We lease fleets of transport robots to factories and warehouses, and we repair them ourselves.
We need a low driverless platform that drives under a loaded rack, lifts it on its top plate and carries it away.

1. We will take 1,200 a year. It is a middle-priced product.
2. It carries 600 kg at 1.8 m/s or more. The load's centre may lie 700 mm above the floor and 140 mm off the robot's middle.
3. Our racks have their underside 285 mm above the floor and 1,100 mm clear between the legs, both ways. They must travel at least 25 mm off the floor, be up within 3 s, and stay up if power fails.
4. The robot must turn on the spot under a raised rack while the rack keeps its heading, any number of times.
5. Empty, it must pass through 800 mm gaps. Our workshop hoists limit it to 160 kg.
6. Our halls have 5% ramps with sharp feet and crests. It must keep its grip there, loaded or empty.
7. It finds its place from code labels on the floor and under the middle of each rack.
8. Some loads ride on trays with two 13.5 mm pins, 10 mm long, placed 500 mm apart across the robot.
9. It works eight hours on a charge and docks by itself. Our docks have their contacts 138 mm above the floor, give 58 V and 20 A, bridge two pilot contacts, and take a push of 600 N. Its contacts must be dead away from the dock.
10. It works among people, to ISO 3691-4, with emergency stops at both ends. The halls are dry. From above and from the sides it must be finger-safe to IP20, with the plate up or down.
11. Tyres and bumpers must change without opening the body. The battery should come out without taking the lift apart.

---

**What an off-centre rack does in a stop**

I allow 145 kg for the robot, so 745 kg moves. I limit every controlled stop to 45 N m a wheel. On 200 mm wheels that is 900 N, or 1.21 m/s². It throws the load's line of action 86 mm forward (700 × 1.21 / 9.81).

The robot stands on two tyres at 624 mm track and on two casters, 362 mm ahead of and behind the axle and 80 mm to opposite sides. The weakest tipping edge runs from the front caster to the left tyre, 205 mm from the middle. With the load 140 mm toward that edge, the common centre comes to 167 mm. That holds on a stiff chassis, so the casters can stay inside a round body.

**Keeping the tyres on the floor**

At the foot of a 5% ramp a rigid chassis would stand on its casters, with the drive wheels hanging 9 mm. Sprung drive wheels are the usual cure. At a friction of 0.5, though, a 900 N stop needs 1.8 kN on the tyres, and the empty robot weighs only 1.4 kN. Such springs would lift it off its casters.

I split the chassis instead. The rear half carries the drives and one caster, the front half the battery and the other. They meet at a free hinge 105 mm ahead of the axle, so the tyres' load grows with the payload. The ramp's foot asks 4.2° of the hinge (17.5 mm over 237 mm). Rubber buffers stop it at 4.5°. Two light springs press the nose down when the robot is empty.

**Sixty millimetres of lift across a hinge**

The pads lie at 267 mm lowered and 327 mm raised. Four screw jacks would give the stroke, but a frame held rigidly on both halves locks the hinge. I use two cross shafts with 80 mm arms. The lift frame is pinned to the rear arms and stands on swinging links in front, so the halves can still fold.

Two coupling links keep the shafts in step. They dip under the wheel motors, between these and the chassis floor, with only about 2 mm to spare. The hinge lies 80 mm above them, so their pull presses the rear caster down as the load grows.

A 30 mm crank drives the rear shaft through a push rod. Payload, frame and plate weigh about 6.3 kN, which asks about 190 N m at mid stroke, or about 220 with friction. The 600 W motor and its 200:1 reducer give 280 N m. Half a turn at 90°/s takes 2 s. At both ends the crank stands at dead centre, so the load has no leverage on it, and the motor has a brake as well.

The rod's 6.4 kN acts 52 mm from the middle of the crank's bearing, a moment of 335 N m. A double row 3210 bearing takes it, and the reducer gives only torque.

**A rack that keeps its heading**

A central pivot would be cheaper than a slewing ring, but it would stand where the upward camera must look. A ring with a 340 mm bore leaves the middle open. Two code cameras sit back to back there, one looking up through a funnel, one down through a glass in the floor.

A 25-tooth pinion drives the ring's 150 teeth, 120:1 with the reducer. An off-centre load in a stop twists the plate with 102 N m (600 × 1.21 × 0.14). The motor gives 120 N m, and its brake holds 240. The plate carries no wiring, so it turns without end.

The plate is 15 mm 6061, 902 by 636 mm. If a rack bears only on its ends, each sags 1.1 mm over the 239 mm outside the screws; at 10 mm thickness it would be 3.7 mm. The tray's pin holes pass over the pinion, so they are blind, 12 mm deep under a 2 mm pad.

**Driving**

A loaded 5% ramp asks 365 N, and rolling about 110 N more: 24 N m a wheel. Each 750 W motor with a 15:1 hub reducer gives 30 N m and 2.1 m/s. The reducer's bearings carry the wheel. The tyres are polyurethane with 7 mm of tread, moulded round a turned aluminium core.

**Castings, skins and cut steel at 1,200 a year**

The chassis needs seats, bores and tapped pads at many places. A 5 mm steel floor weighs 39 kg/m², an 8 mm aluminium one 21, and the welded tray would still want pads added and machined. Both halves and the lift frame are therefore sand cast in A356, with drafted walls. The volume pays for patterns, but hardly for die-casting tools of this size.

The shells are vacuum formed from ABS. The smaller fascias, with their button pockets and tabs, are injection moulded in PC-ABS. Levers and links are laser cut from S355, which needs no tooling, and their pin holes are reamed. Pins are case-hardened 16MnCr5 in lined bushes.

**Power, people and cables**

The battery holds 48 V × 33 Ah = 1,580 Wh. Eight hours at an average of 140 W take 1,120. A relay keeps the charging poles dead until the dock bridges two pilot contacts. One of these carries the relay's signal and would itself be live, so the computer holds that signal off until floor codes show a dock. A milled bracket takes the dock's push to the chassis.

A laser scanner looks forward just above the front deck, and a safety edge runs round each half. Only the edge guards the rear, so the robot reverses only to dock, at 0.06 m/s. It then needs 3.3 mm to stop (1.8 in 30 ms, 1.5 in the ramp), and the edge gives at least 4 mm after it switches.

A fabric bellows closes the slot under the raised frame. The turning motor's cable hangs in a loop of 60 mm radius that rolls with the lift. The leads that cross the wheel axle do so in two ducts or over the motors.

**Building and repairing it**

The halves are pinned first, then come casters and electrics while the middle is open. The shafts with their links are built aside and lowered onto dowels. Lift drive, wheel drives and battery follow, then the frame with its ring. Fascias, edges, shells, wheels, bellows and plate close it.

A drive wheel comes off from outside, by six cap screws and six wheel screws. A caster comes off from below, by four screws that are reached past its wheels; screwed on from above, it would need the body opened. The safety edge unclips from its rail, but its lead is plugged in under the shells. The battery is the poor point: plate, funnel, bellows, front shell, one shell post and the scanner come off, and the frame is freed from its front links and tipped up 10° by the hoist. Two longer links from the workshop's kit, 134 mm between their eyes, then lock it there, above the hands. They go on the same pins, with the same circlips. If the battery is dead, 48 V at a service socket raises the frame first.

**Check against the brief**

1. Volume: met by the processes chosen. Price: not costed, which must be done before release.
2. Speed: met by calculation, 2.1 m/s. Payload: the stability is worked out for a stiff chassis. On the hinged one the far tyre can lift (see 6), so it must be worked out again with the hinge's new place, then tested. The strength of castings, hinge and lift linkage isn't shown, and must be calculated for a hard stop. The front caster may see about 4.7 kN in a hard stop (load 155 mm forward and 800 mm high) against a rating of 4.9; this estimate is to be tested. Stronger casters, rated for 2.1 m/s, must replace both; the present ones swing within 4 mm of their wells, so the room is to be checked.
3. Rack: met, on the level with about 40 mm clear at the plate's ends after sag and tyre squash. At a ramp's foot the floor rises 10 mm under the rack's front legs before the front caster climbs, which leaves about 30 mm. Once that caster has climbed 17 mm, the frame's front pins stand 10.5 mm higher and the rack's rear legs have sunk 11 (10.5 × 371 / 345), which leaves 29. With the frame 12 mm lower on its arms it would be 17. Lowered, the pads leave 18 mm to drive under a rack. The stroke takes 2 s plus run-up and holds without power.
4. Turning: met. The robot turns within 980 mm and the plate turns endlessly.
5. Gaps: met at 692 mm wide. Mass: 145 kg estimated, to be weighed.
6. Ramps: hinge angle and torque met. Grip: missed with the load 140 mm to one side. That takes 1.3 kN (824 N m / 624 mm) off the far tyre, which carries only about 1.6, so it can slip or lift in a hard stop. New places for hinge and shafts must be worked out that bring each tyre toward 2.2 kN (1.3 + 0.45 / 0.5) and keep both casters down. Stops must be softened by what is still lacking. With the load central, to be tested. Empty: missed in a 900 N stop, which needs 1.8 kN on the tyres of a robot that weighs 1.4. A lower torque limit for empty runs must be worked out from the tyres' own load, then tested.
7. Codes: both cameras fitted; reading to be tested.
8. Tray pins: met, with 14 mm holes 500 mm apart.
9. Eight hours: met if the average stays at 140 W, which is to be measured. Dock height: met, at 138 mm. Push: met by the bracket, whose upright sees 82 MPa (600 N × 68 mm / 500 mm³) against about 240 at yield. At their peak of 90 N m the wheels could push 1.8 kN, though, so the drives must be held to 30 N m a wheel, or 600 N, while docking. Dead contacts: met, for the two poles by the relay and for its pilot contact by the computer. Charging: missed, since the battery's 13 cells in series are full at 54.6 V and the docks give 58. A regulator must hold charging to 54.6 V; room for its 1.1 kW is to be found.
10. Four stop buttons, two at each end: met. ISO 3691-4: to be assessed. IP20: missed on ramps, where the gap in front of each tyre opens to 15 mm or more at a ramp's foot. The test finger is 12 mm. A lip on the front shell would rub the tyre over a crest, where that gap shuts to 3 mm, so a guard ahead of each tyre must stand on the rear half. Its shape and fixing are to be worked out. The shells' seam would open from 14 mm to 19 over a crest; a rubber lip narrows it to 5.5 mm on the level and 11.4 over a crest.
11. Tyres: met, for the drive wheels from outside and for the casters from below. Edges: missed in part, since their leads end inside the body. These need outside plugs, and room for them at the rims is to be worked out. Battery: missed, as described, to keep the body this low. A hatch in the front half's floor would cure it, but weaken the casting: do you want it?

**A light tyre and overfed cells**

Five changes are still missing from the model that follows, and hold up its release: more load on the tyres, stronger casters, the charging regulator, the tyre guards and the edges' outside plugs.

design.py (build123d, millimetres) builds the pieces and their assembly, and ends with product, the parts list, where each made piece names the folder of its shop programs. Its other words: bodies: what moves as one, the first standing still; joins: how the copies of a body hold; joints: a tree, each at 0 in the pose drawn; stops: copies that meet at the end of a range; loops: pins that close a linkage; couples: gears, screws, belts and cables; rolls: how it runs on the floor; springs: their two ends; cables: drawn only; order: each copy with the way it comes from, and how far; show: about six seconds of the product at work; along: threaded on before the wire is fixed; slings: cloth or cord fast to two bodies; bends: pressed aside as the other moves; carries: the load of its use; yearly: how many are made in a year; spec: the ratings, loads, sizes and flows of such a product; turn: leaves its place by turning; drives: what moves each axis; tools: tool points with their payload. Part 1 of 5:

FILE: design.py
"""Autonomous mobile platform for 600 kg: two hinged chassis halves, differential drive, link lift and turning plate."""

import functools
import math

from build123d import *


def sin(angle):
    return math.sin(math.radians(angle))


def cos(angle):
    return math.cos(math.radians(angle))


def tan(angle):
    return math.tan(math.radians(angle))


def polar(radius, angle, centre=(0, 0)):
    return (centre[0] + radius * cos(angle), centre[1] + radius * sin(angle))


def circle_of(radius, count, start=0, centre=(0, 0)):
    return [polar(radius, start + k * 360 / count, centre) for k in range(count)]


def grid_of(centre, dx, dy):
    return [(centre[0] + x, centre[1] + y) for x in sorted({-dx / 2, dx / 2}) for y in sorted({-dy / 2, dy / 2})]


SIDES = (-1, 1)  # left, right; the nose points to -x
PITCH = {3: 0.5, 4: 0.7, 5: 0.8, 6: 1, 8: 1.25, 10: 1.5}
CLEAR = {3: 3.4, 4: 4.5, 5: 5.5, 6: 6.6, 8: 9, 10: 11}
SINK_D, SINK_DEPTH = {8: 14, 10: 17}, 9
TAP_DEPTH = {3: 8, 4: 11, 5: 12, 8: 18, 10: 23}

# Body
BODY_R, BODY_Y = 477, 333
FACET_X, FACET_ANGLE = 305, 29
FACET_D = FACET_X * sin(FACET_ANGLE) + BODY_Y * cos(FACET_ANGLE)
FLOOR_Z, RIM_Z, DECK_Z, ROOF_Z = 20, 60, 174, 210
SHELL_WALL, EDGE_R = 3.2, 8
SEAM_X, SEAM_GAP, RIM_GAP = -39, 14, 1
ARCH_R, BROW_R = {"front": 109, "rear": 106.5}, 133  # the front arch swings toward the tyre
KNEE_Z, FACET_LEAN = {"front": 132, "rear": 160}, 30
TOP_Z = {"front": DECK_Z, "rear": ROOF_Z}
TOWER_FOOT, TOWER_TOP = (293, 322, 205), (282, 294, 188)  # half length, half width, corner radius
TOWER_BLEND_R = 16
ROOF_HOLE = {"front": (2.5, 9), "rear": (1.5, 7.5)}  # shift aft, and gap round the lift frame
SHELL_HOLE, ARCH_DEEP = 7, 30
NOTCH_X, NOTCH_SIZE, NOTCH_TAIL = 397, (100, 98), (130, 72)
LAMP_AT, LAMP_LONG, LAMP_SHORT, LAMP_HIGH = 149, 126, 92, 17
LAMP_Z = {"front": 157, "rear": 188}
LENS_WALL, LENS_BOSS, LAMP_HOLES = 2, 9, grid_of((0, 0), 64, 0)

# Fascias
FASCIA_WALL, FASCIA_Y, FASCIA_SHOULDER, FASCIA_GAP = 3, 287, 244, 0.6
FASCIA_ROUND, FIXING_ROUND = 1.5, 0.8  # inside corners: between walls, and at the roots of feet and tabs
FASCIA_TOP = {"front": 161, "rear": 190}
PANEL_HEADING, PANEL_D = 30, 452
STOP_AT, BUTTON_AT, FLAP_AT = (2, 98), (-37, 81), (-38, 104)  # along the pocket's back wall, height
FLAP_SIZE, STOP_RING, REAR_SEAM_Y = (17, 21), (21.3, 24.7), -47
RECESS_X, RECESS_Z, RECESS_Y = 454, (93, 152), 98
WINDOW_Z, WINDOW_SIZE = 73, (88, 21)
SOCKET_Z, SOCKET_X = 138, 448
DISPLAY_HEADING, DISPLAY_D, DISPLAY_Z = 13, 464, 152
FASCIA_SCREWS = [(436, -138), (436, 138), (343, -272), (343, 272)]
FOOT_TIP, FOOT_ROOT = 16, {138: 38, 272: 20}  # a push on the fascia lifts its inner feet
FASCIA_TABS = {"front": [(357, -247), (357, 247), (428, 112)], "rear": [(357, -247), (357, 247)]}  # under the top edge, each on a post; the socket holds the rear's middle
TAB_Z, TAB_ROOT = {end: top - 21 for end, top in FASCIA_TOP.items()}, 24
SOCKET_STAY, SOCKET_FOOT, SOCKET_SCREWS = (10, 30, 17), (413, 466, 12), [(421, 0), (458, 0)]  # thick, wide, over the socket; from, to, high: it takes the dock's push

# Safety edges
BUMPER_X, BUMPER_Z, BUMPER_HIGH, BUMPER_OUT = 126, 33, 18, 13
RAIL_T, RAIL_WALL, RAIL_LIP, RAIL_MOUTH, RAIL_HOLE = 4.7, 1.5, 1.2, 11, 5  # a C section
EDGE_BULB, EDGE_WALL, EDGE_BARB = 7.5, 1.25, 0.8  # the chamber gives 5.8 mm and switches after 1.5
CORNER_R, END_PLUG = 14, (9, 10)
RIM_NOTCH_Y, RIM_NOTCH = 31, (16, 3.6, 14)  # in the lower edge of nose and tail: width, height, depth

# Lift plate
PLATE_R, PLATE_Y, PLATE_FACET, PLATE_CORNER = 451, 318, 402, 90
PLATE_Z, PLATE_T, PLATE_BORE = 250, 15, 288
PLATE_SCREWS = circle_of(212, 8, 22.5)
PLATE_EDGE, PLATE_HOLE_EDGE = 0.8, 0.3
PLATE_DOWELS, DOWEL_SLOT = circle_of(212, 2), 9
RACK_HOLES, RACK_HOLE_D = circle_of(250, 2, 90), 14
RACK_HOLE_DEEP = 12  # blind, since they pass over the pinion
PAD_T, PAD_INNER_R, PAD_GAP, PAD_EDGE, PAD_CORNER = 2, 165, 15, 3, 7
LABEL_X, LABEL_SIZE = 313, (70, 102)
FUNNEL_Z, FUNNEL_MOUTH, FUNNEL_FLOOR_Z, FUNNEL_FLOOR, FUNNEL_EYE = 255, 197, 213, 118, 80
FUNNEL_SCREWS = [polar(130, a) for a in (20, 90, 160, 200, 270, 340)]
FUNNEL_GLASS, FUNNEL_LEDGE = (78, 3), (68, 7)  # the ledge's opening and its depth under the floor

# Wheels
WHEEL_R, WHEEL_W, WHEEL_Y = 100, 40, 292
CORE_R, CAP_R, CAP_GROOVE_R = 83, 75.5, 56
CAP_SCREWS = circle_of(66, 6)
WEB_Z, HUB_PILOT, HUB_SCREWS = (17, 27), 50, circle_of(35, 6, 30)
CROWN_R, TYRE_WALL = 93, 4  # the tyre wraps both flanks of the core's crown

# Castings
DRAFT, FLOOR_T, RIB_T, RIB_Z, PAD_Z = 1.5, 8, 8, 54, 58
ROOM_LEAST, RIM_EDGE, EDGE_BREAK = 600, 1, 0.5  # mm2 of the smallest pocket whose sand stands; the rim's top edge is cast broken, and the underside's edges are cut so
SPLIT_X = (-73, -58)
LEAD_HEADING, LEAD_HOLE_D, RIM_HOLE_DEEP, WELL_X = -6, 6, 15.5, {"front": 87, "rear": 83}
CHEEK_Y, CHEEK_FACE, CHEEK_TOP, CHEEK_SPOT, CHEEK_T = (262, 288), 283, 169, 78, 23
DRIVE_PILOT, DRIVE_SCREWS = 110, circle_of(63, 6)
# The foot of a 5% ramp asks 4.2 degrees. The hinge lies 80 above the coupling links, whose pull grows with the load and presses the rear caster down:
# the halves could only fold by lifting the load.
HINGE, HINGE_SWING = (-105, 145), 4.5
HINGE_SEAT, HINGE_PIN, HINGE_BUSH, HINGE_SPOT = 32, 25, 28, 30
KEEPER_D, KEEPER_T, KEEPER_TAP, KEEPER_SCREWS = 54, 4, 10, [polar(21.5, side * 60 - 90) for side in SIDES]
EAR_Y, EAR_FACE, EAR_R = (231, 258), 254, 26
GUSSET_X, GUSSET_ANGLE = -165, 50  # it braces each ear toward its pedestal
ARM_X, ARM_Z, ARM_GAP = (-135, -78), CHEEK_TOP, 17
STOP_Y, STOP_T, STOP_HIGH, STOP_LIMB, STOP_UNDER_Z, STOP_SCREWS_X = 275, 20, 25, 27, 119.5, (-127, -83)
BUFFER_X, BUFFER_Z, BUFFER_T = (-256, -200), (112, 144), 6  # each bears 1.7 kN, 1.5 MPa, when the loaded robot bridges a dip
YOKE_X, YOKE_POST_X, YOKE_FOOT, YOKE_SCREWS_X = (-302, -172), (-280, -262), 14, (-291, -183)
SPRING_Z, SPRING_D, SPRING_WIRE, SPRING_COILS, SPRING_FREE = (PAD_Z + YOKE_FOOT, 102), 18.6, 2, 6, 41  # 65 N each; free, it stands with its cup 2.5 below the lever
SPRING_CUP, SPRING_SPIGOT, SPRING_SOCKET, ADJUSTER_LONG = (19, 4), (14, 5), (8.2, 5), 50
CASTER_AT, CASTER_TOP, CASTER_R, CASTER_TRAIL = (362, -80), 100, 37.5, 20
CASTER_WELL, CASTER_RING, CASTER_EARS, CASTER_PLATE_T = 70, 80, circle_of(82, 3), 10
CASTER_SCREWS = circle_of(44, 4)  # from below, where a key passes the wheels
LANE_Y, LANE_WIDE = 176, 34  # where the coupling links cross the seam
LANE_SLOT_X, LANE_SLOT_WIDE = (-140, 6), 24  # they dip into the floor when the nose drops
REST = (20, 1.5)  # a spot face under a casting, on which it lies while it is machined
DRAINS = {  # the shop also clamps the castings through them
    "front": [(x, s * y) for x, y in ((-135, 100), (-245, 100), (-350, 215)) for s in SIDES],
    "rear": [(x, s * y) for x, y in ((0, 108), (255, 100), (176, 240)) for s in SIDES],
}
RESTS = {end: [(x, y - math.copysign(20, y)) for x, y in points] for end, points in DRAINS.items()}
EYE_D, EYE_SEAT_D, EYE_SEAT_Z, EYE_GLASS = 88, 94, 24, (93, 3)  # the floor camera's opening

# Lift linkage
STROKE, ARM, LEVER, SWING_LINK = 60, 80, 76, 74
ARM_ANGLE = -math.degrees(math.asin(STROKE / 2 / ARM))
SHAFT_X, SHAFT_Z = {"front": -240, "rear": 105}, 135
SHAFT_AF, SHAFT_Y, JOURNAL = 36, 208, 25
CRANK_AT, CRANK_R, CRANK_T, CRANK_Y = (248, 115), STROKE / 2, 20, -14
LINK_T, LEVER_T, BELL_Y, EYE_R, HUB_R = 15, 20, 185, 19, 33  # both plates are bought ground to their thickness
PIN_D, BUSH_D, BUSH_FLANGE, SIDE_PLAY = 20, 23, 1.5, 0.2
LINK_GAP, LEAD_IN, REAR_LUG_T = SIDE_PLAY + BUSH_FLANGE, 0.5, 22
COUPLER = SHAFT_X["rear"] - SHAFT_X["front"]
COUPLER_DROP, COUPLER_HIGH = (20.5, 15.5), 16  # the dip is deeper in front, which comes under the wheel motor when the lift is raised
CRANK_SPAN = math.dist(CRANK_AT, (SHAFT_X["rear"], SHAFT_Z))
ROD = math.sqrt(CRANK_SPAN**2 - (ARM * cos(ARM_ANGLE)) ** 2)
CRANK_ANGLE = math.degrees(math.atan2(SHAFT_Z - CRANK_AT[1], SHAFT_X["rear"] - CRANK_AT[0]) + math.acos(ROD / CRANK_SPAN))
DRIVE_LEVER_ANGLE = CRANK_ANGLE + 90
CRANK_PIN_AT, ROD_PIN_AT = polar(CRANK_R, CRANK_ANGLE, CRANK_AT), polar(CRANK_R + ROD, CRANK_ANGLE, CRANK_AT)
ARM_PIN = {end: polar(ARM, ARM_ANGLE, (x, SHAFT_Z)) for end, x in SHAFT_X.items()}
LEVER_PIN = {end: polar(LEVER, ARM_ANGLE - 90, (x, SHAFT_Z)) for end, x in SHAFT_X.items()}
FRAME_PIN = (ARM_PIN["front"][0], ARM_PIN["front"][1] + SWING_LINK)
PEDESTAL_Y, PEDESTAL_T, PEDESTAL_FOOT, PEDESTAL_SCREW, PEDESTAL_DOWEL = 211, 25, 13, 42, 15
SHAFT_SHOULDER, SHAFT_BEARING, BEARING_FLOAT = 214, (JOURNAL, 52, 15), 0.3  # each bearing is pressed to its shoulder, and slides in its pedestal, clear of the floor
BEARING_SEAT = SHAFT_SHOULDER + SHAFT_BEARING[2] + BEARING_FLOAT - PEDESTAL_Y
MOUNT_Y, MOUNT_T, MOUNT_FOOT, MOUNT_SCREW, MOUNT_DOWEL = 11, 41, 14, 77, 25
CRANK_BEARING, MOUNT_LIP = (50, 90, 30.2), (80, 3)  # a 3210 takes the push rod's 6.4 kN and 335 N m, and the reducer only torque
LIFT_FLANGE, LIFT_SHAFT, LIFT_SCREWS = (112, 12), 32, circle_of(65, 4, 45)

# Lift frame and turning gear
FRAME_Z, FRAME_DECK_Z, SEAT_Z, GUARD_Z, FUNNEL_SEAT_Z = 202, 216, 224, 243, 247
FRAME_BORE_R, FRAME_R, GUARD_T = 118, 238, 6
RING_BORE_R, RING_SPLIT_R, RING_T, RING_SCREWS = 170, 198, 22, circle_of(183, 12, 15)
MODULE, RING_TEETH, PINION_TEETH, PINION_HEADING = 3, 150, 25, -24
TURN_RATIO = 20  # two planetary stages, for 44 N m and 70 at peak; with pinion and ring 120:1
PINION_AT = polar(MODULE * (RING_TEETH + PINION_TEETH) / 2, PINION_HEADING)
PINION_Z, PINION_T, PINION_GUARD_R = 228.5, 20, 50
TURN_FACE_Z, TURN_PILOT, TURN_SHAFT, TURN_FLANGE_SCREWS = 216, 40, 14, circle_of(26, 4, 45)
TURN_SCREWS = [(PINION_AT[0] + x, PINION_AT[1] + y) for x, y in TURN_FLANGE_SCREWS]
HOME_AT, HOME_MARK = polar(152, 315), (12, 5)  # the hollow under the plate that the home sensor finds
CLAMP_HOLES, FRAME_RESTS = circle_of(142, 4), circle_of(142, 4, 10)  # the shop clamps the casting through the holes, on the spot faces
FRAME_LOBES = [((FRAME_PIN[0], s * (BELL_Y + LEVER_T / 2)), 30) for s in SIDES] + [((ARM_PIN["rear"][0] - 4, s * (BELL_Y + LEVER_T + LINK_GAP + REAR_LUG_T / 2)), 35) for s in SIDES]
BELLOWS_GAP, BELLOWS_WIDE, BELLOWS_LEGS, BELLOWS_RING_T = 10, 12, 12, 2  # it shuts the slot that the raised frame leaves over the roof
BELLOWS_SCREWS = [polar(240, s * a) for a in (51, 132) for s in SIDES]
COLLAR_STRIP, COLLAR_T, COLLAR_SEAM_GAP, BELLOWS_CLOTH, BELLOWS_FOLD = (23, 39), 2, 3, 0.5, 2.5  # a strip on each shell clamps the lower collar; from and to, outside the frame
COLLAR_NUTS = {"front": [(x, s * y) for x, y in ((-240, 150), (-62, 265)) for s in SIDES], "rear": [(x, s * y) for x, y in ((-4, 269), (220, 266)) for s in SIDES] + [(267, 120), (297, 0), (318, -128)]}
COLLAR_POSTS = {"front": [(-270, 0), (-176, -255), (-176, 255)], "rear": [(120, -279), (120, 279)]}

# Places of the electrics
TAIL_POST = (432, 44)
POSTS = {"front": COLLAR_POSTS["front"], "rear": COLLAR_POSTS["rear"] + [TAIL_POST]}
# The battery holds 13 x 7 cells 21700 upright, with its board, switch and fuse over them. It leaves forward over the front shaft, once plate, bellows, front shell,
# middle post and scanner are off, and the raised frame, freed of its swinging links, is tipped up 10 degrees on its rear pins.
# Two longer links from the workshop's kit, 134 between their eyes, lock it there.
# If it is dead, 48 V at the service socket raise the frame. Its rear screws are reached through the frame's bore.
BATTERY_AT, BATTERY_SIZE, BATTERY_SCREWS = (-134, 0), (164, 320, 116), grid_of((-204, 0), 0, 296) + grid_of((-88, 0), 0, 104)
BRIDGE_Z, BRIDGE_SCREWS, CAMERA_SCREWS = 128, grid_of((0, 0), 32, 138), (14, 39)
BOARD_AT, BOARD_SIZE, BOARD_HOLES = (122, 112), (110, 90), grid_of((0, 0), 100, 80)
DRIVES_AT, DRIVE_SIZE = [(232, -300), (232, -264), (276, -226), (276, -190)], (147, 30, 77)
CONTACTORS_AT, RESISTOR_AT, CONTACTOR_PITCH = [(85, -90), (165, -90)], (125, -90), 48
CONVERTERS_AT, CONVERTER_PITCH = {"controls": (95, 38), "safety": (322, 207)}, 96
FUSES_AT, FUSE_BOX_HOLES = (368, 105), grid_of((0, 0), 24, 122)
CHOPPER_AT, CHOPPER_PITCH, DUMP_AT, DUMP_PITCH = (157, 306), 88, (168, 264), 60
# The turn motor's cable hangs between two clamps in a loop of radius 60, 8.6 diameters, which the lift rolls up and down.
LOOP_AT, LOOP_Z, LOOP_LEG, LOOP_CLAMP = {"fixed": (298, -146), "moving": (178, -146)}, {"fixed": 160, "moving": 152}, 32, (22, 14, 10)  # the clamp's reach, width and height
LOOP_D, LOOP_HEADING = 7, {"fixed": 250, "moving": 110}
LOOP_SCREWS = {end: polar(LOOP_CLAMP[0], LOOP_HEADING[end], at) for end, at in LOOP_AT.items()}
GYRO_AT, GYRO_PITCH = (128, -305), 36
COMPUTER_AT, COMPUTER_PITCH = (-315, -86), (78, 138)
SPEAKER_AT, SPEAKER_PITCH = (-391, -133), 66
SAFETY_HOLES, SAFETY_SPACER = grid_of((0, 0), 40, 126), 15  # the safety controller stands on spacers over the rear caster
TAB_AT, TAB_WEB_Y, SENSOR_GAP = (SHAFT_X["rear"] + 40, -134), -161, 1
END_SENSORS_AT = [polar(64, side * (17 - ARM_ANGLE), (SHAFT_X["rear"], SHAFT_Z)) for side in SIDES]  # the arm's edge covers each in the last 5 mm of the stroke
SCANNER_X, SCANNER_Z, SCANNER_SCREWS = -400, 128, grid_of((0, 0), 50, 56)
SCANNER_FEET, DEPTH_FEET, STRAP_AT = grid_of((SCANNER_X, -76), 44, 0), grid_of((-430, -5), 0, 28), (-49, -246)
DUCTS_AT, DUCT_SIZE, DUCT_HOLES = grid_of((0, 0), 0, 534), (60, 30, 30), grid_of((0, 7), 30, 0)  # on both cheeks, where the harness passes the wheels
DUCT_SCREWS = [(x + dx, y + math.copysign(dy, y)) for x, y in DUCTS_AT for dx, dy in DUCT_HOLES]
LATE_UNITS = [p for at in DRIVES_AT[:2] for p in grid_of(at, DRIVE_SIZE[0] - 10, 0)] + grid_of(CHOPPER_AT, CHOPPER_PITCH, 0) + grid_of(DUMP_AT, DUMP_PITCH, 0)
SIGNAL_SCREWS = {
    "front": grid_of(COMPUTER_AT, *COMPUTER_PITCH) + grid_of(SPEAKER_AT, 0, SPEAKER_PITCH),
    "rear": LATE_UNITS + [p for at in DRIVES_AT[2:] for p in grid_of(at, DRIVE_SIZE[0] - 10, 0)] + [p for at in CONTACTORS_AT + [RESISTOR_AT] for p in grid_of(at, 0, CONTACTOR_PITCH)]
    + grid_of(CONVERTERS_AT["controls"], CONVERTER_PITCH, 0) + grid_of(CONVERTERS_AT["safety"], 0, CONVERTER_PITCH)
    + [(FUSES_AT[0] + x, FUSES_AT[1] + y) for x, y in FUSE_BOX_HOLES] + grid_of(GYRO_AT, GYRO_PITCH, 0) + [STRAP_AT],
}
PEDESTALS = {end: [(x, s * (PEDESTAL_Y + PEDESTAL_T / 2)) for s in SIDES] for end, x in SHAFT_X.items()}
MOUNT_AT = (CRANK_AT[0], MOUNT_Y + MOUNT_T / 2)
YOKE_SCREWS, SPRINGS = [(x, s * STOP_Y) for s in SIDES for x in YOKE_SCREWS_X], [(YOKE_SCREWS_X[1], s * STOP_Y) for s in SIDES]
CASTERS = {"front": (-CASTER_AT[0], -CASTER_AT[1]), "rear": CASTER_AT}
WAY, TURN_ROUND, FLIP = {"front": -1, "rear": 1}, {"front": Rot(0, 0, 180), "rear": Rot(0, 0, 0)}, Rot(180, 0, 0)
FASCIA_POSTS = {end: [(way * x, way * y) for x, y in FASCIA_TABS[end]] for end, way in WAY.items()}
STUDS = {"front": POSTS["front"] + FASCIA_POSTS["front"], "rear": POSTS["rear"] + FASCIA_POSTS["rear"] + [LOOP_SCREWS["fixed"]]}
PAD_TAPS = {
    "front": {4: SIGNAL_SCREWS["front"], 5: SCANNER_FEET + DEPTH_FEET, 8: STUDS["front"] + BATTERY_SCREWS + YOKE_SCREWS + [p for at in PEDESTALS["front"] for p in grid_of(at, 2 * PEDESTAL_SCREW, 0)], 10: []},
    "rear": {3: [(BOARD_AT[0] + x, BOARD_AT[1] + y) for x, y in BOARD_HOLES], 4: SIGNAL_SCREWS["rear"], 5: BRIDGE_SCREWS + grid_of(TAB_AT, 20, 0),
             8: STUDS["rear"] + SOCKET_SCREWS + [p for at in PEDESTALS["rear"] for p in grid_of(at, 2 * PEDESTAL_SCREW, 0)], 10: grid_of(MOUNT_AT, 2 * MOUNT_SCREW, 0)},
}
DOWELS = {end: [p for at in PEDESTALS[end] for p in grid_of(at, 2 * PEDESTAL_DOWEL, 0)] + (grid_of(MOUNT_AT, 2 * MOUNT_DOWEL, 0) if end == "rear" else []) for end in WAY}
DOWEL_D, DOWEL_GRIP, DOWEL_DEPTH, FOOT_DOWEL_DEPTH = 6, 0.02, 10, 9
LONG_PADS = {  # centre, length, width
    "front": [(at, 104, 26) for at in PEDESTALS["front"]] + [((sum(YOKE_X) / 2, s * STOP_Y), YOKE_X[1] - YOKE_X[0] + 2, 24) for s in SIDES],
    "rear": [(at, 104, 26) for at in PEDESTALS["rear"]] + [(MOUNT_AT, 184, 44), ((TAB_AT[0], TAB_AT[1] + 1), 38, 42)] + [(at, DRIVE_SIZE[0] + 5, 15) for at in DRIVES_AT],
}
BOSS_D, SEAT_STOCK, SCREW_RIB_T = {3: 10, 4: 10, 5: 13, 8: 17}, 2.1, 11.2
RIBS = {  # x0, y0, x1, y1; they are staggered, not crossed, and the coupling links pass in the lanes between them
    "front": [(-204, -52, -204, 52), (-302, -270, -302, -17), (-302, -17, -324, 14), (-302, 128, -302, 270), (-276, -17, -302, -17), (-276, -17, -270, 0), (-270, 0, -204, 0), (-354, -76, -470, -76), (-391, -112, -462, -112),
              (-403, 9, -430, 9), (-430, 9, -430, -19), (-430, -19, -475, -19), (-436, 138, -415, 131), (-403, 151, -425, 215), (-391, -166, -422, -212)]
    + [r for s in SIDES for r in [(-75, s * 148, -302, s * 148), (-75, s * 52, -302, s * 52), (-176, s * 52, -176, s * 148), (-270, s * 223.5, -302, s * 223.5), (-75, s * 236, -165, s * 236), (-165, s * 236, -165, s * 330),
                                  (-165, s * 272, -385, s * 272), (-270, s * 272, -270, s * 328), (-357, s * 247, -343, s * 272), (-436, s * 138, -452, s * 143), (-165, s * 246, -75, s * 246), (-165, s * 282, -180, s * 282)]],
    "rear": [(-53, -148, 195, -148), (195, 200, 322, 200), (380, 166, 428, 200), (322, 247, 357, 247), (322, 272, 343, 272), (321, -151, 321, -190), (321, -9, 321, 32.5), (290, -167, 290, -190),
             (345, -226, 416, -226), (300, -267, 392, -267), (300, -300, 356, -300), (357, -226, 357, -267), (440, -80, 466, -80), (436, -138, 415, -131), (405, -16, 421, 0), (421, 0, 472, 0)]
    + [r for s in SIDES for r in [(70, s * 223.5, 70, s * 270), (120, s * 223.5, 120, s * 328), (436, s * 138, 452, s * 143)]],
}
SCREW_RIBS = {  # wider ones, which take the M3 and M4 screws of the electrics
    "front": [(-354, -166, -354, 5), (-354, -166, -391, -166), (-391, -166, -391, -100)],
    "rear": [(-53, 152, 192, 152), (-53, 72, 192, 72), (-53, -66, 192, -66), (47, 38, 160, 38), (85, -114, 160, -114), (335, 44, 472, 44), (322, 159, 322, 320), (322, 166, 380, 166),
             (195, 223.5, 203, 330), (120, 264, 138, 264), (110, -305, 162, -305)],
}
BEAM_T, BEAM_Y = {"front": 26, "rear": 16}, PEDESTAL_Y + PEDESTAL_T / 2
NECK_X, CROSS_BEAM_X = (-200, -140), 197
BEAMS = {  # the widest, which carry the payload from the pedestals to hinge and caster
    "front": [(NECK_X[0], s * BEAM_Y, NECK_X[1], s * sum(EAR_Y) / 2) for s in SIDES],
    "rear": [(CROSS_BEAM_X, -BEAM_Y, CROSS_BEAM_X, BEAM_Y)] + [(SHAFT_X["rear"], s * BEAM_Y, CROSS_BEAM_X, s * BEAM_Y) for s in SIDES],
}

BASE = (Align.CENTER, Align.CENTER, Align.MIN)
HANG = (Align.CENTER, Align.CENTER, Align.MAX)


def facing(point, way, x_dir=None):
    return Plane(origin=point, z_dir=way, x_dir=x_dir).location


def upright(at, y, turn=0):
    """A flat piece stood up in the x-z plane; its thickness runs from y toward -y."""
    return Location((at[0], y, at[1]), (90, 0, 0)) * Rot(0, 0, turn)


def outward(at, y, side):
    """At side * y, with z pointing out of that side."""
    return facing((at[0], side * y, at[1]), (0, side, 0), (1, 0, 0))


def inward(at, y, side):
    """At side * y, with z pointing to the middle and y up."""
    return facing((at[0], side * y, at[1]), (0, -side, 0), (side, 0, 0))


def leaning(heading, reach, z, lean, inset=0):
    """A wall that faces the heading, stands at reach at height z, and leans inward."""
    normal = Vector(cos(heading) * cos(lean), sin(heading) * cos(lean), sin(lean))
    return Plane(Vector(*polar(reach, heading), z) - normal * inset, x_dir=(-sin(heading), cos(heading), 0), z_dir=normal)


def on_level(points, z):
    return [(x, y, z) for x, y in points]


def bore(d, depth, lead_in=0.0, mode=Mode.SUBTRACT):
    """A flat-bottomed hole down from each current location."""
    Cylinder(d / 2, depth, align=HANG, mode=mode)
    if lead_in:
        Cone(d / 2, d / 2 + lead_in, lead_in, align=HANG, mode=mode)


def tap_drill(d):
    return round(d - PITCH[d] + 0.01, 1)


def tapped(d, depth=None, mode=Mode.SUBTRACT):
    """A blind tapped hole, drilled three pitches deeper than its thread."""
    depth = depth or TAP_DEPTH[d]
    bore(d, depth, mode=mode)
    bore(tap_drill(d), depth + 3 * PITCH[d], mode=mode)


def turned(profile, mode=Mode.ADD):
    """A body of revolution about z, from (radius, z) corners."""
    with BuildSketch(Plane.XZ) as section:
        Polygon(*profile, align=None)
    revolve(section.sketch, Axis.Z, mode=mode)


def round_edges(part, points):
    """The edges of a body of revolution that run through these (radius, z) corners."""
    return [edge for edge in part.edges().filter_by(GeomType.CIRCLE) if any(math.dist((edge.radius, edge.arc_center.Z), point) < 0.01 for point in points)]


def solid_of(profile):
    with BuildPart() as part:
        turned(profile)
    return part.part


def lobe(a, ra, b, rb):
    """Two circles joined by their tangents."""
    heading = math.degrees(math.atan2(b[1] - a[1], b[0] - a[0]))
    spread = math.degrees(math.acos((ra - rb) / math.dist(a, b)))
    with BuildSketch() as shape:
        with BuildLine():
            Line(polar(ra, heading - spread, a), polar(rb, heading - spread, b))
            ThreePointArc(polar(rb, heading - spread, b), polar(rb, heading, b), polar(rb, heading + spread, b))
            Line(polar(rb, heading + spread, b), polar(ra, heading + spread, a))
            ThreePointArc(polar(ra, heading + spread, a), polar(ra, heading + 180, a), polar(ra, heading - spread, a))
        make_face()
    return shape.sketch


def band(circles):
    """Straight runs and arcs round circles (centre, radius), which are listed anticlockwise."""
    pairs = list(zip(circles, circles[1:] + circles[:1]))
    normals = [math.degrees(math.atan2(b[1] - a[1], b[0] - a[0]) - math.acos((ra - rb) / math.dist(a, b))) for (a, ra), (b, rb) in pairs]
    with BuildSketch() as shape:
        with BuildLine():
            for ((a, ra), (b, rb)), before, normal in zip(pairs, normals[-1:] + normals, normals):
                CenterArc(a, ra, before, (normal - before) % 360)
                Line(polar(ra, normal, a), polar(rb, normal, b))
        make_face()
    return shape.sketch


def eye(at, d, thick):
    """A reamed hole through a flat piece, with a lead-in on each face."""
    with Locations((*at, thick), facing((*at, 0), (0, 0, -1))):
        bore(d, thick, LEAD_IN)


def corners(shape):
    """The vertices at which a sketch's outline has a kink."""
    found = []
    for wire in shape.wires():
        edges = wire.edges()
        for vertex in wire.vertices():
            ways = [e.tangent_at(end) for e in edges for end in (0, 1) if (e.position_at(end) - Vector(vertex)).length < 1e-4]
            if len(ways) == 2 and abs(ways[0].dot(ways[1])) < 0.9999:
                found.append(vertex)
    return found


def faceted(radius, half_width, facet, corner):
    """The plan that body and plate share: a circle with two flat sides and four corner facets."""
    with BuildSketch() as plan:
        Circle(radius)
        Rectangle(3 * radius, 2 * half_width, mode=Mode.INTERSECT)
        for side in SIDES:
            Rectangle(3 * radius, 2 * facet, rotation=side * FACET_ANGLE, mode=Mode.INTERSECT)
        fillet(corners(plan.sketch_local), corner)
    return plan.sketch


# Shells, fascias and lamps. They are built with their end toward +x; the front ones are turned round.


def end_profile(top):
    """Radius and height of the round end, from the floor to the top's edge."""
    return [(BODY_R + 0.5, 0), (BODY_R - 2.5, top - 46), (BODY_R - 7, top - 11), (BODY_R - 21, top)]


def facet_plane(end, side, inset=0):
    return leaning(side * (90 - FACET_ANGLE), FACET_D - 3, KNEE_Z[end], FACET_LEAN, inset)


@functools.cache
def hull_core(end):
    """The hull, smaller all round by its edge radius."""
    with BuildPart() as core:
        with BuildSketch(Plane.XZ):
            Polygon((-20, 0), *end_profile(TOP_Z[end]), (-20, TOP_Z[end]), align=None)
            offset(amount=-EDGE_R, kind=Kind.INTERSECTION)
            split(bisect_by=Plane.YZ)
        revolve(axis=Axis.Z)
        split(bisect_by=leaning(180, 110, RIM_Z, 5), keep=Keep.BOTTOM)
        for side in SIDES:
            split(bisect_by=leaning(side * 90, BODY_Y - 2, RIM_Z, 3, EDGE_R), keep=Keep.BOTTOM)
            split(bisect_by=leaning(side * (90 - FACET_ANGLE), FACET_D - 0.8, RIM_Z, 2, EDGE_R), keep=Keep.BOTTOM)
            split(bisect_by=facet_plane(end, side, EDGE_R), keep=Keep.BOTTOM)
    return core.part


@functools.cache
def brow_core():
    """The raised band round both wheel arches, smaller by its edge radius."""
    with BuildPart() as core:
        with BuildSketch(Plane.XZ):
            with Locations((0, WHEEL_R)):
                Circle(BROW_R - EDGE_R)
                Rectangle(2 * (BROW_R - EDGE_R), WHEEL_R, align=(Align.CENTER, Align.MAX))  # straight below the axle to leave the tool
            with Locations((0, ROOF_Z / 2)):
                Rectangle(3 * BROW_R, ROOF_Z - 2 * EDGE_R, mode=Mode.INTERSECT)
        extrude(amount=BODY_R, both=True)
        for side in SIDES:
            split(bisect_by=leaning(side * 90, BODY_Y - 0.5, RIM_Z, 1, EDGE_R), keep=Keep.BOTTOM)
    return core.part


@functools.cache
def tower(inset):
    """The front shell rises behind the scanner's deck to the height of the rear shell."""
    rise = ROOF_Z - DECK_Z
    steep = math.degrees(math.atan2(rise, TOWER_FOOT[0] - TOWER_TOP[0]))
    blend_x = TOWER_FOOT[0] + TOWER_BLEND_R * tan(steep / 2)

    def section(z, x=None):
        sizes = [a + (b - a) * (z - DECK_Z) / rise - inset * math.hypot(1, (b - a) / rise) for a, b in zip(TOWER_FOOT, TOWER_TOP)]
        with BuildSketch(Plane.XY.offset(z)) as outline:
            RectangleRounded(2 * (x or sizes[0]), 2 * sizes[1], sizes[2])
        return outline.sketch

    level = lambda slope: DECK_Z - 0.6 + TOWER_BLEND_R - (TOWER_BLEND_R + inset) * cos(slope)
    blend = [section(level(slope), blend_x - (TOWER_BLEND_R + inset) * sin(slope)) for slope in (9, 25, 41, 57)] + [section(level(steep))]
    top = section(ROOF_Z - inset)
    with BuildPart() as hump:
        loft([blend[-1], top])
        fillet(hump.edges().group_by(Axis.Z)[-1], EDGE_R - inset)
        loft(blend)
        extrude(blend[0], amount=9, dir=(0, 0, -1), taper=-2)
    return hump.part


@functools.cache
def skin(end, inset=0):
    """A shell's outside as a solid, or with an inset its inside, which is the forming tool."""
    with BuildPart() as body:
        add(offset(hull_core(end), EDGE_R - inset, mode=Mode.PRIVATE))
        add(offset(brow_core(), EDGE_R - inset, mode=Mode.PRIVATE))
        if end == "front":
            add(tower(inset))
        split(bisect_by=Plane.XY.offset(RIM_Z - 22))
        split(bisect_by=leaning(180, 66, RIM_Z, 5, inset), keep=Keep.BOTTOM)
    return body.part


def seam_x(end):
    return WAY[end] * SEAM_X + SEAM_GAP / 2


def fascia_outline(end, grow=0):
    """Across y and up z."""
    y, shoulder, top = FASCIA_Y + grow, FASCIA_SHOULDER + grow / 3, FASCIA_TOP[end] + grow
    with BuildSketch() as outline:
        Polygon((-y, RIM_Z - 20), (y, RIM_Z - 20), (y, top - 32 - grow / 2), (shoulder, top), (-shoulder, top), (-y, top - 32 - grow / 2), align=None)
        fillet(outline.vertices().filter_by_position(Axis.Y, RIM_Z, ROOF_Z), 12 + grow)
    return outline.sketch


@functools.cache
def frame_plan():
    with BuildSketch() as plan:
        Circle(FRAME_R)
        for centre, radius in FRAME_LOBES + [(PINION_AT, PINION_GUARD_R)]:
            add(lobe((centre[0] * 0.6, centre[1] * 0.6), radius + 6, centre, radius))
        offset(amount=11)
        offset(amount=-11)
    return plan.sketch


def roof_hole(end):
    """Room for the lift frame, which drifts a little aft at mid stroke."""
    shift, gap = ROOF_HOLE[end]
    return TURN_ROUND[end] * Pos(shift, 0) * offset(frame_plan(), gap, mode=Mode.PRIVATE)


def notch_outline():
    with BuildSketch() as outline:
        with Locations((NOTCH_X, 0)):
            RectangleRounded(*NOTCH_SIZE, 10)
        with Locations((NOTCH_X - NOTCH_TAIL[0] / 4, 0)):
            RectangleRounded(NOTCH_TAIL[0] / 2, NOTCH_TAIL[1], 5)
    return outline.sketch


def lamp_place(end, side):
    """On the leaning facet: x along it, y straight up, z level and outward."""
    reach = FACET_D - 3 - (LAMP_Z[end] - KNEE_Z[end]) * tan(FACET_LEAN)
    wall = leaning(side * (90 - FACET_ANGLE), reach, LAMP_Z[end], 0)
    return wall.location * Pos(-side * LAMP_AT, 0, 0)


def lamp_outline(grow=0):
    with BuildSketch() as outline:
        Polygon((-LAMP_SHORT / 2, -LAMP_HIGH / 2), (LAMP_SHORT / 2, -LAMP_HIGH / 2), (LAMP_LONG / 2 + 2, LAMP_HIGH / 2), (-LAMP_LONG / 2 - 2, LAMP_HIGH / 2), align=None)
        fillet(outline.vertices(), 2.2)
        if grow:
            offset(amount=grow)
    return outline.sketch


def shell_screws(end):
    return [(WAY[end] * x, WAY[end] * y) for x, y in POSTS[end] + COLLAR_NUTS[end]]


def shell(end):
    with BuildPart() as cover:
        add(skin(end))
        add(skin(end, SHELL_WALL), mode=Mode.SUBTRACT)
        split(bisect_by=Plane.YZ.offset(seam_x(end)))
        split(bisect_by=Plane.XY.offset(RIM_Z + RIM_GAP))
        with Locations((0, 0, WHEEL_R)):
            Cylinder(ARCH_R[end], 3 * BODY_Y, rotation=(90, 0, 0), mode=Mode.SUBTRACT)
        extrude(Plane.YZ.offset(FACET_X + 55) * fascia_outline(end, FASCIA_GAP), amount=BODY_R, mode=Mode.SUBTRACT)
        extrude(Pos(0, 0, ROOF_Z - 10) * roof_hole(end), amount=20, mode=Mode.SUBTRACT)
        for side in SIDES:
            extrude(lamp_place(end, side) * lamp_outline(), amount=14, both=True, mode=Mode.SUBTRACT)
        with Locations(*on_level(shell_screws(end), ROOF_Z)):
            bore(SHELL_HOLE, 10)  # wide for the plastic to grow
        if end == "front":
            extrude(Pos(0, 0, DECK_Z - 6) * notch_outline(), amount=12, mode=Mode.SUBTRACT)
    return cover.part


def make_front_shell():
    return shell("front")


def make_rear_shell():
    return shell("rear")


SEAM_LIP, SEAM_LIP_Y, SEAM_LIP_OUT = (24, 78, 4), 281, 8.5  # keeps the seam below a finger's width throughout the hinge's swing


def make_seam_lip():
    with BuildPart() as lip:
        with BuildSketch():
            RectangleRounded(*SEAM_LIP[:2], 2)
        extrude(amount=SEAM_LIP[2])
    return lip.part


def panel_place(at, side=1):
    """On the back wall of a button pocket, z outward."""
    return leaning(side * PANEL_HEADING, PANEL_D, at[1], 0).location * Pos(side * at[0], 0, 0)


DISPLAY_PLACE = leaning(DISPLAY_HEADING, DISPLAY_D, DISPLAY_Z, 0).location
SOCKET_PLACE, SERVICE_PLACE = leaning(0, SOCKET_X, SOCKET_Z, 0).location, panel_place(FLAP_AT)
STOP_PLACES = [panel_place(STOP_AT, side) for side in SIDES]
BUTTON_PLACES = [panel_place(BUTTON_AT, side) for side in SIDES]


def hollow(walls, radius=4):
    """A pocket between flat walls (heading, reach, z, lean) that face into it, and the same grown by the wall and its round."""
    with BuildPart() as core:
        with Locations((BODY_R - 40, 0, WHEEL_R + 20)):
            Box(200, 3 * BODY_Y, 300)
        for wall in walls:
            split(bisect_by=leaning(*wall, -radius))
    return [offset(core.part, amount, mode=Mode.PRIVATE) for amount in (radius, radius + FASCIA_WALL + FASCIA_ROUND)]


@functools.cache
def fascia_pockets(end):
    low, high = RECESS_Z
    pockets = [hollow([(s * PANEL_HEADING, PANEL_D, 0, 0), (s * 56, 375, 68, -13), (-s * 88, -270, 0, 0), (0, 452, 67, 87), (0, 440, 130, -88), (s * 75, 280, 124, -48)]) for s in SIDES]
    if end == "front":
        walls = [(0, RECESS_X, 0, 0), (0, 470, high, -87), (0, 473, low, 36)]
        for s in SIDES:
            walls += [(s * 78, 466 * cos(78) - RECESS_Y * sin(78), 119, -16), (s * 78, 466 * cos(78) - RECESS_Y * sin(78), 119, 18)]
        return pockets + [hollow(walls, 6)]
    flat = DISPLAY_HEADING
    pockets.append(hollow([(flat, DISPLAY_D, 0, 0), (0, 460, DISPLAY_Z - 33, 80), (0, 460, DISPLAY_Z + 33, -80), (70, 215, 0, 0), (-80, -70, 0, 0)]))
    cone, grown = [SOCKET_PLACE * Pos(0, 0, -wall) * Cone(24 + wall / 2, 24 + wall / 2 + 24, 40, align=BASE, mode=Mode.PRIVATE) for wall in (0, FASCIA_WALL + FASCIA_ROUND)]
    return pockets + [(cone.fillet(FASCIA_ROUND, cone.edges().filter_by(GeomType.CIRCLE).sort_by(SortBy.RADIUS)[:1]), grown)]


def fascia_blank(end, inset=0):
    """The round end, before its pockets."""
    (r0, z0), (r1, z1), (r2, z2), _ = end_profile(TOP_Z[end])
    over = (r2 + (r2 - r1) * 30 / (z2 - z1) - inset, z2 + 30)
    return solid_of([(0, z0), (r0 - inset, z0), (r1 - inset, z1), over, (0, over[1])]).rotate(Axis.Z, 180)


@functools.cache
def fascia_body(end):
    """All that lies behind the fascia's outer face."""
    blank, pockets, rings = fascia_blank(end), [pocket for pocket, _ in fascia_pockets(end)], stop_rings()
    with BuildPart() as body:
        add(blank)
        split(bisect_by=Plane.YZ.offset(FACET_X - 20))
        add(pockets, mode=Mode.SUBTRACT)
        add(rings)
    return body.part


@functools.cache
def fascia_back(end):
    """All that lies behind the fascia's inner face. It is drawn small and then grown, which rounds the roots of the pockets."""
    blank, skins = fascia_blank(end, FASCIA_WALL + FASCIA_ROUND), [skin for _, skin in fascia_pockets(end)]
    with BuildPart() as room:
        add(blank)
        split(bisect_by=Plane.YZ.offset(FACET_X - 20))
        add(skins, mode=Mode.SUBTRACT)
        offset(amount=FASCIA_ROUND)
    return room.part


@functools.cache
def fascia_marks(end):
    """Shallow blanks in the button pockets, and the seam beside the charging socket. The service socket takes the place of one blank."""
    marks = []
    for side in SIDES:
        blanks = [((38, 108), (6, 6), 1.6), ((37, 84), (13, 24), 5)] + ([] if (end, side) == ("rear", 1) else [(FLAP_AT, FLAP_SIZE, 3)])
        for at, size, radius in blanks:
            with BuildPart() as mark:
                with BuildSketch(Plane(panel_place(at, side)).offset(-1.2)):
                    RectangleRounded(*size, radius)
                extrude(amount=2, dir=(1, 0, 0))
            marks.append(mark.part)
    if end == "rear":
        with BuildPart() as seam:
            with BuildSketch():
                Polygon((BODY_R - 20, REAR_SEAM_Y - 0.3), (BODY_R, REAR_SEAM_Y - 1), (BODY_R, REAR_SEAM_Y + 1), (BODY_R - 20, REAR_SEAM_Y + 0.3), align=None)
            extrude(amount=ROOF_Z)
            add(fascia_blank(end, 0.8), mode=Mode.SUBTRACT)
        marks.append(seam.part)
    return marks


@functools.cache
def stop_rings():
    """A raised ring round the collar of each stop button."""
    inner, outer = STOP_RING
    return [place * solid_of([(inner, -1), (outer, -1), (outer, 0), ((inner + outer) / 2, (outer - inner) / 2), (inner, 0)]) for place in STOP_PLACES]


def fascia_seat(x):
    """The height of the fascia's lower face, which rises inward by its draft."""
    return RIM_Z + FASCIA_GAP + (BODY_R - x) * tan(0.6)


def fascia_foot(x, y):
    """A slotted tab, which spreads from its screw to the wall."""
    tip, root = FOOT_TIP / 2, FOOT_ROOT[abs(y)] / 2
    wall_x = math.sqrt(BODY_R**2 - (abs(y) - root) ** 2)
    with BuildPart() as foot:
        with BuildSketch(Plane.XY.offset(RIM_Z)):
            Polygon((x - 6, y - tip), (wall_x, y - root), (wall_x, y + root), (x - 6, y + tip), align=None)
            add(lobe((x - 12, y), 3, (x, y), 2.75), mode=Mode.SUBTRACT)
        extrude(amount=8)
        split(bisect_by=leaning(180, -x, fascia_seat(x) + FASCIA_WALL, 89.4), keep=Keep.BOTTOM)
    return foot.part


def fascia_tab(x, y, z):
    """A drafted tab under the top edge, which lies on a post."""
    tip, root = FOOT_TIP / 2, TAB_ROOT / 2
    wall_x = math.sqrt(BODY_R**2 - (abs(y) - root) ** 2)
    with BuildPart() as tab:
        with BuildSketch(Plane.XY.offset(z - 2)):
            Polygon((x - tip, y - tip), (wall_x, y - root), (wall_x, y + root), (x - tip, y + tip), align=None)
        extrude(amount=8)
        split(bisect_by=leaning(0, x, z, 89.4))
        split(bisect_by=leaning(180, -x, z + FASCIA_WALL, 89.4), keep=Keep.BOTTOM)
    return tab.part


def rooted(fixing, end):
    """A foot or tab on a patch of the wall, with its root rounded. The round runs out just inside the wall."""
    box, room = fixing.bounding_box(), fascia_blank(end, FASCIA_WALL - 0.1)
    with BuildPart() as patch:
        with Locations(box.center()):
            Box(*(box.size + (20, 20, 8)))
        add(room, mode=Mode.SUBTRACT)
        add(fixing)
        fillet(patch.edges(Select.NEW), FIXING_ROUND)
    return patch.part


@functools.cache
def fascia_fixings(end):
    return [rooted(fascia_foot(*at), end) for at in FASCIA_SCREWS] + [rooted(fascia_tab(*at, TAB_Z[end]), end) for at in FASCIA_TABS[end]]


def fascia_limits(end):
    """The fascia's drafted outline, drawn along x."""
    with BuildPart() as limits:
        extrude(Plane.YZ.offset(FACET_X + 20) * fascia_outline(end, 0.8), amount=BODY_R / 2, taper=0.6)
        split(bisect_by=leaning(0, BODY_R, fascia_seat(BODY_R), 89.4))
    return limits.part


def fascia_window(end):
    """Open in front, for the depth camera; a blank at the rear."""
    with BuildPart() as window:
        with BuildSketch(Plane.YZ.offset(BODY_R + 2)):
            with Locations((0, WINDOW_Z + (4 if end == "rear" else 0))):
                SlotOverall(WINDOW_SIZE[0] + 0.8, WINDOW_SIZE[1] + 0.8)
        extrude(amount=-12, taper=1)
        if end == "rear":
            Cylinder(BODY_R - 2, ROOF_Z, align=BASE, mode=Mode.SUBTRACT)
    return window.part


@functools.cache
def fascia_moulding(end):
    outer, back, limits, recesses = fascia_body(end), fascia_back(end) - fascia_fixings(end), fascia_limits(end), fascia_marks(end) + [fascia_window(end)]
    with BuildPart() as panel:
        add(outer)
        add(back, mode=Mode.SUBTRACT)
        add(limits, mode=Mode.INTERSECT)
        add(recesses, mode=Mode.SUBTRACT)
    return panel.part


PANEL_HOLES = {  # IEC 60947-5-1 panel holes
    "front": {22.5: STOP_PLACES, 16.2: BUTTON_PLACES},
    "rear": {22.5: STOP_PLACES + [DISPLAY_PLACE, SOCKET_PLACE], 16.2: BUTTON_PLACES + [SERVICE_PLACE]},
}
PANEL_NOTCH = {22.5: 3.2, 16.2: 1.7}  # at the top of each hole, for the key that keeps its unit from turning


def fascia(end):
    with BuildPart() as panel:
        add(fascia_moulding(end))
        for d, places in PANEL_HOLES[end].items():
            with Locations(*places):
                bore(d, FASCIA_WALL + 0.5)
                with Locations((0, d / 2)):
                    bore(PANEL_NOTCH[d], FASCIA_WALL + 0.5)
        with Locations(*on_level(FASCIA_TABS[end], TAB_Z[end] + FASCIA_WALL + 1)):
            bore(CLEAR[6], FASCIA_WALL + 2)
    return panel.part


def make_front_fascia():
    return fascia("front")


def make_rear_fascia():
    return fascia("rear")


SOCKET_BACK = SOCKET_X - FASCIA_WALL
SOCKET_BORE = facing((0, 0, SOCKET_STAY[1] / 2), (1, 0, 0))
SOCKET_FOOT_HOLES = [facing((x - SOCKET_BACK, PAD_Z + SOCKET_FOOT[2] - SOCKET_Z, SOCKET_STAY[1] / 2), (0, 1, 0)) for x, _ in SOCKET_SCREWS]


def socket_bracket_outline():
    """Seen from the side: an upright on a foot. The origin is where the socket enters it."""
    (thick, _, over), toe, heel, sole = SOCKET_STAY, SOCKET_FOOT[0] - SOCKET_BACK, SOCKET_FOOT[1] - SOCKET_BACK, PAD_Z - SOCKET_Z
    foot = sole + SOCKET_FOOT[2]
    with BuildSketch() as outline:
        Polygon((toe, sole), (heel, sole), (heel, foot), (0, foot), (0, over), (-thick, over), (-thick, foot), (toe, foot), align=None)
        fillet([v for v in outline.vertices() if toe < v.X < heel and v.Y < 0], 6.5)
    return outline.sketch


def make_socket_bracket():
    """The charge socket's nut clamps it to the fascia"""
    with BuildPart() as stay:
        extrude(socket_bracket_outline(), amount=SOCKET_STAY[1], dir=(0, 0, 1))
        with Locations(SOCKET_BORE):
            bore(max(PANEL_NOTCH), SOCKET_STAY[0], LEAD_IN)
        with Locations(*SOCKET_FOOT_HOLES):
            bore(CLEAR[8], SOCKET_FOOT[2])
    return stay.part


def lens_level(depth):
    """The facet's slope in the lens's frame, so far under the shell's outer face."""
    normal = Vector(0, sin(FACET_LEAN), cos(FACET_LEAN))
    return Plane(normal * -depth, x_dir=(1, 0, 0), z_dir=normal)


def lens_room():
    with BuildPart() as room:
        extrude(Pos(0, 0, -16) * lamp_outline(-2), amount=26, taper=1)
        split(bisect_by=lens_level(LENS_WALL), keep=Keep.BOTTOM)
    return room.part

def make_lamp_lens():
    with BuildPart() as lens:
        extrude(Pos(0, 0, -12) * lamp_outline(-0.1), amount=22, taper=0.6)
        split(bisect_by=lens_level(0), keep=Keep.BOTTOM)
        split(bisect_by=lens_level(SHELL_WALL + LENS_WALL))
        flange = extrude(Pos(0, 0, -16) * lamp_outline(2.4), amount=26, taper=0.6, mode=Mode.PRIVATE)
        for side in SIDES:
            flange = flange.split(leaning(90 - 90 * side, LAMP_LONG / 2 - 13, 0, 1), Keep.BOTTOM)
        add(flange.split(lens_level(SHELL_WALL + 0.05), Keep.BOTTOM).split(lens_level(SHELL_WALL + LENS_WALL)))
        add(lens_room(), mode=Mode.SUBTRACT)
        post = Pos(0, 0, -LENS_BOSS - 5) * Cone(2.7, 2.95, 14, align=BASE, mode=Mode.PRIVATE)
        with Locations(*LAMP_HOLES):
            add(post.split(lens_level(1), Keep.BOTTOM))
        with Locations(*on_level(LAMP_HOLES, -LENS_BOSS - 5)):
            Cone(1.25, 1.15, 10, align=BASE, mode=Mode.SUBTRACT)
    return lens.part


LAMP_BOARD, BOARD_T, BOARD_HOLE_D = (80, 18), 1.6, 3.2


def make_lamp_board():
    with BuildPart() as board:
        with BuildSketch():
            RectangleRounded(*LAMP_BOARD, 2)
            with Locations(*LAMP_HOLES):
                Circle(BOARD_HOLE_D / 2, mode=Mode.SUBTRACT)
        extrude(amount=BOARD_T)
    return board.part


LINER_SIZE, LINER_X, LINER_WALL = (120, 100), 387.5, 2.5
LINER_NOTCH, LINER_SILL = 48, 12  # open at the back for the scanner's plugs
LINER_HIGH = DECK_Z - SHELL_WALL - 0.3 - SCANNER_Z


def liner_notch():
    with BuildPart() as notch:
        with BuildSketch(Plane.YZ.offset(-LINER_SIZE[0] / 2)):
            Polygon((-LINER_NOTCH / 2, LINER_SILL), (LINER_NOTCH / 2, LINER_SILL), (LINER_NOTCH / 2 + 2, LINER_HIGH + 1), (-LINER_NOTCH / 2 - 2, LINER_HIGH + 1), align=None)
        extrude(amount=5, both=True)
    return notch.part


def make_scanner_liner():
    high, notch = LINER_HIGH, liner_notch()
    with BuildPart() as liner:
        with BuildSketch(Plane.XY.offset(high)):
            RectangleRounded(LINER_SIZE[0] + 2 * LINER_WALL, LINER_SIZE[1] + 2 * LINER_WALL, 13)
        extrude(amount=-high, taper=DRAFT)
        fillet(liner.edges().group_by(Axis.Z)[0], LINER_WALL + 1)
        with BuildSketch(Plane.XY.offset(high)):
            RectangleRounded(*LINER_SIZE, 13 - LINER_WALL)
        extrude(amount=LINER_WALL - high, taper=DRAFT, mode=Mode.SUBTRACT)
        fillet(liner.edges().filter_by_position(Axis.Z, LINER_WALL - 0.01, LINER_WALL + 0.01), 1)
        with Locations(*on_level([(x - SCANNER_X - LINER_X, y) for x, y in SCANNER_SCREWS], LINER_WALL)):
            bore(CLEAR[5], LINER_WALL)
        add(notch, mode=Mode.SUBTRACT)
    return liner.part


# Safety edges


@functools.cache
def body_plan(inset=0):
    return faceted(BODY_R - inset, BODY_Y - inset, FACET_D - inset, CORNER_R + 6 - inset)


def bumper_path(out):
    """The band's outline from one wheel round the end to the other."""
    return Wire([e for e in body_plan(-out).face().split(Plane.YZ.offset(BUMPER_X)).edges() if e.center().X > BUMPER_X + 1])


BUMPER_START = Plane((BUMPER_X, BODY_Y, BUMPER_Z), x_dir=(0, 1, 0), z_dir=(1, 0, 0))  # x outward from the rim, y up
RAIL_SCREWS = [leaning(h, BODY_R + RAIL_WALL, BUMPER_Z, 0).location for h in (-22, 0, 22)] + [outward((x, BUMPER_Z), BODY_Y + RAIL_WALL, s) for s in SIDES for x in (150, 280)]
LEAD_HOLE = leaning(LEAD_HEADING, BODY_R + RAIL_WALL, BUMPER_Z, 0).location  # for the safety edge's lead


def rail_section():
    half, mouth, lip = BUMPER_HIGH / 2, RAIL_MOUTH / 2, RAIL_T - RAIL_LIP
    upper = [(0, half), (RAIL_T, half), (RAIL_T, mouth), (lip, mouth), (lip, half - RAIL_WALL), (RAIL_WALL, half - RAIL_WALL)]
    return upper + [(out, -up) for out, up in upper[::-1]]


def make_bumper_rail():
    with BuildPart() as rail:
        with BuildSketch(BUMPER_START):
            Polygon(*rail_section(), align=None)
        sweep(path=Pos(0, 0, BUMPER_Z) * bumper_path(0))
        for d, places in ((RAIL_HOLE, RAIL_SCREWS), (LEAD_HOLE_D, [LEAD_HOLE])):
            with Locations(*places):
                Cylinder(d / 2, 2 * RAIL_WALL + 1, mode=Mode.SUBTRACT)
    return rail.part


def make_safety_edge():
    """Two barbed legs clip behind the rail's lips, either side of its screws. It is pulled out from one end to be changed."""
    leg, hook, tip, back = RAIL_MOUTH / 2, RAIL_T - RAIL_LIP, RAIL_WALL + 0.2, RAIL_T + EDGE_WALL
    with BuildPart() as edge:
        with BuildSketch(BUMPER_START):
            with Locations((BUMPER_OUT - EDGE_BULB, 0)):
                Circle(EDGE_BULB)
                Circle(EDGE_BULB - EDGE_WALL, mode=Mode.SUBTRACT)
            split(bisect_by=Plane.YZ.offset(back))
            with Locations((RAIL_T, 0)):
                Rectangle(EDGE_WALL, BUMPER_HIGH, align=(Align.MIN, Align.CENTER))
            for side in SIDES:
                barb = [(RAIL_T, leg), (hook, leg), (hook, leg + EDGE_BARB), (tip, leg - 0.3), (tip, leg - EDGE_WALL), (RAIL_T, leg - EDGE_WALL)]
                Polygon(*[(out, side * up) for out, up in barb[::side]], align=None)
        sweep(path=Pos(0, 0, BUMPER_Z) * bumper_path(0))
        with Locations(facing((BUMPER_X, END_PLUG[0] / 2 - BODY_Y - BUMPER_OUT + 0.5, BUMPER_Z), (-1, 0, 0))):
            Cone(END_PLUG[0] / 2, END_PLUG[0] / 2 - 1, END_PLUG[1], align=BASE)
    return edge.part


# Lift plate


def plate_plan(inset=0):
    return faceted(PLATE_R - inset, PLATE_Y - inset, PLATE_FACET - inset, PLATE_CORNER - inset)


def make_lift_plate():
    with BuildPart() as plate:
        extrude(plate_plan(), amount=PLATE_T)
        with Locations((0, 0, PLATE_T)):
            bore(PLATE_BORE, PLATE_T)
        chamfer(plate.edges().group_by(Axis.Z)[-1], PLATE_EDGE)
        with Locations(*on_level(PLATE_SCREWS, PLATE_T)):
            bore(SINK_D[8], SINK_DEPTH, PLATE_HOLE_EDGE)
            bore(CLEAR[8], PLATE_T)
        with Locations(*on_level(RACK_HOLES, PLATE_T)):
            bore(RACK_HOLE_D, RACK_HOLE_DEEP, PLATE_HOLE_EDGE)
        with Locations(facing((*HOME_AT, 0), (0, 0, -1))):
            bore(*HOME_MARK)
        with BuildSketch():
            with Locations(PLATE_DOWELS[0]):
                Circle((DOWEL_D + 0.1) / 2)
            with Locations(PLATE_DOWELS[1]):
                SlotOverall(DOWEL_SLOT, DOWEL_D + 0.1)
        extrude(amount=PLATE_T, mode=Mode.SUBTRACT)
        chamfer(plate.edges().group_by(Axis.Z)[0], EDGE_BREAK)
    return plate.part


@functools.cache
def pad_outline(heading):
    with BuildSketch() as pad:
        add(plate_plan(PAD_EDGE))
        apex = polar(PAD_GAP / 2 / sin(22.5), heading)
        Polygon(apex, polar(2 * PLATE_R, heading - 22.5, apex), polar(2 * PLATE_R, heading + 22.5, apex), align=None, mode=Mode.INTERSECT)
        Circle(PAD_INNER_R, mode=Mode.SUBTRACT)
        fillet(corners(pad.sketch_local), PAD_CORNER)
        if heading == 0:
            with Locations((LABEL_X, 0)):
                RectangleRounded(*LABEL_SIZE, 2, mode=Mode.SUBTRACT)
        if heading == 90:
            with Locations(RACK_HOLES[0]):
                Circle(RACK_HOLE_D / 2, mode=Mode.SUBTRACT)
    return pad.sketch


def pad(heading):
    with BuildPart() as sheet:
        extrude(pad_outline(heading), amount=PAD_T, dir=(0, 0, 1))
    return sheet.part


def make_end_pad():
    return pad(0)


def make_corner_pad():
    return pad(45)


def make_side_pad():
    return pad(90)


FUNNEL_WALL, FUNNEL_BOSS = 3, FUNNEL_Z - FUNNEL_SEAT_Z


def funnel_faces():
    """The upper and the lower face, as (radius, z) from the rim to the eye; z is 0 at the rim's top."""
    rim, mouth, floor, eye, drop, w = PLATE_BORE / 2 - 1.5, FUNNEL_MOUTH / 2, FUNNEL_FLOOR / 2, FUNNEL_EYE / 2, FUNNEL_FLOOR_Z - FUNNEL_Z, FUNNEL_WALL
    opening, ledge = FUNNEL_LEDGE[0] / 2, drop - FUNNEL_LEDGE[1]
    return ([(rim, 0), (mouth, 0), (floor, drop), (eye, drop), (eye - 0.2, ledge), (opening, ledge), (opening - 0.1, ledge - w)],
            [(rim + 0.05, -w), (mouth + 1.3, -w), (floor + 1.3, drop - w), (eye + 2.6, drop - w), (eye + 2.4, ledge - w)])
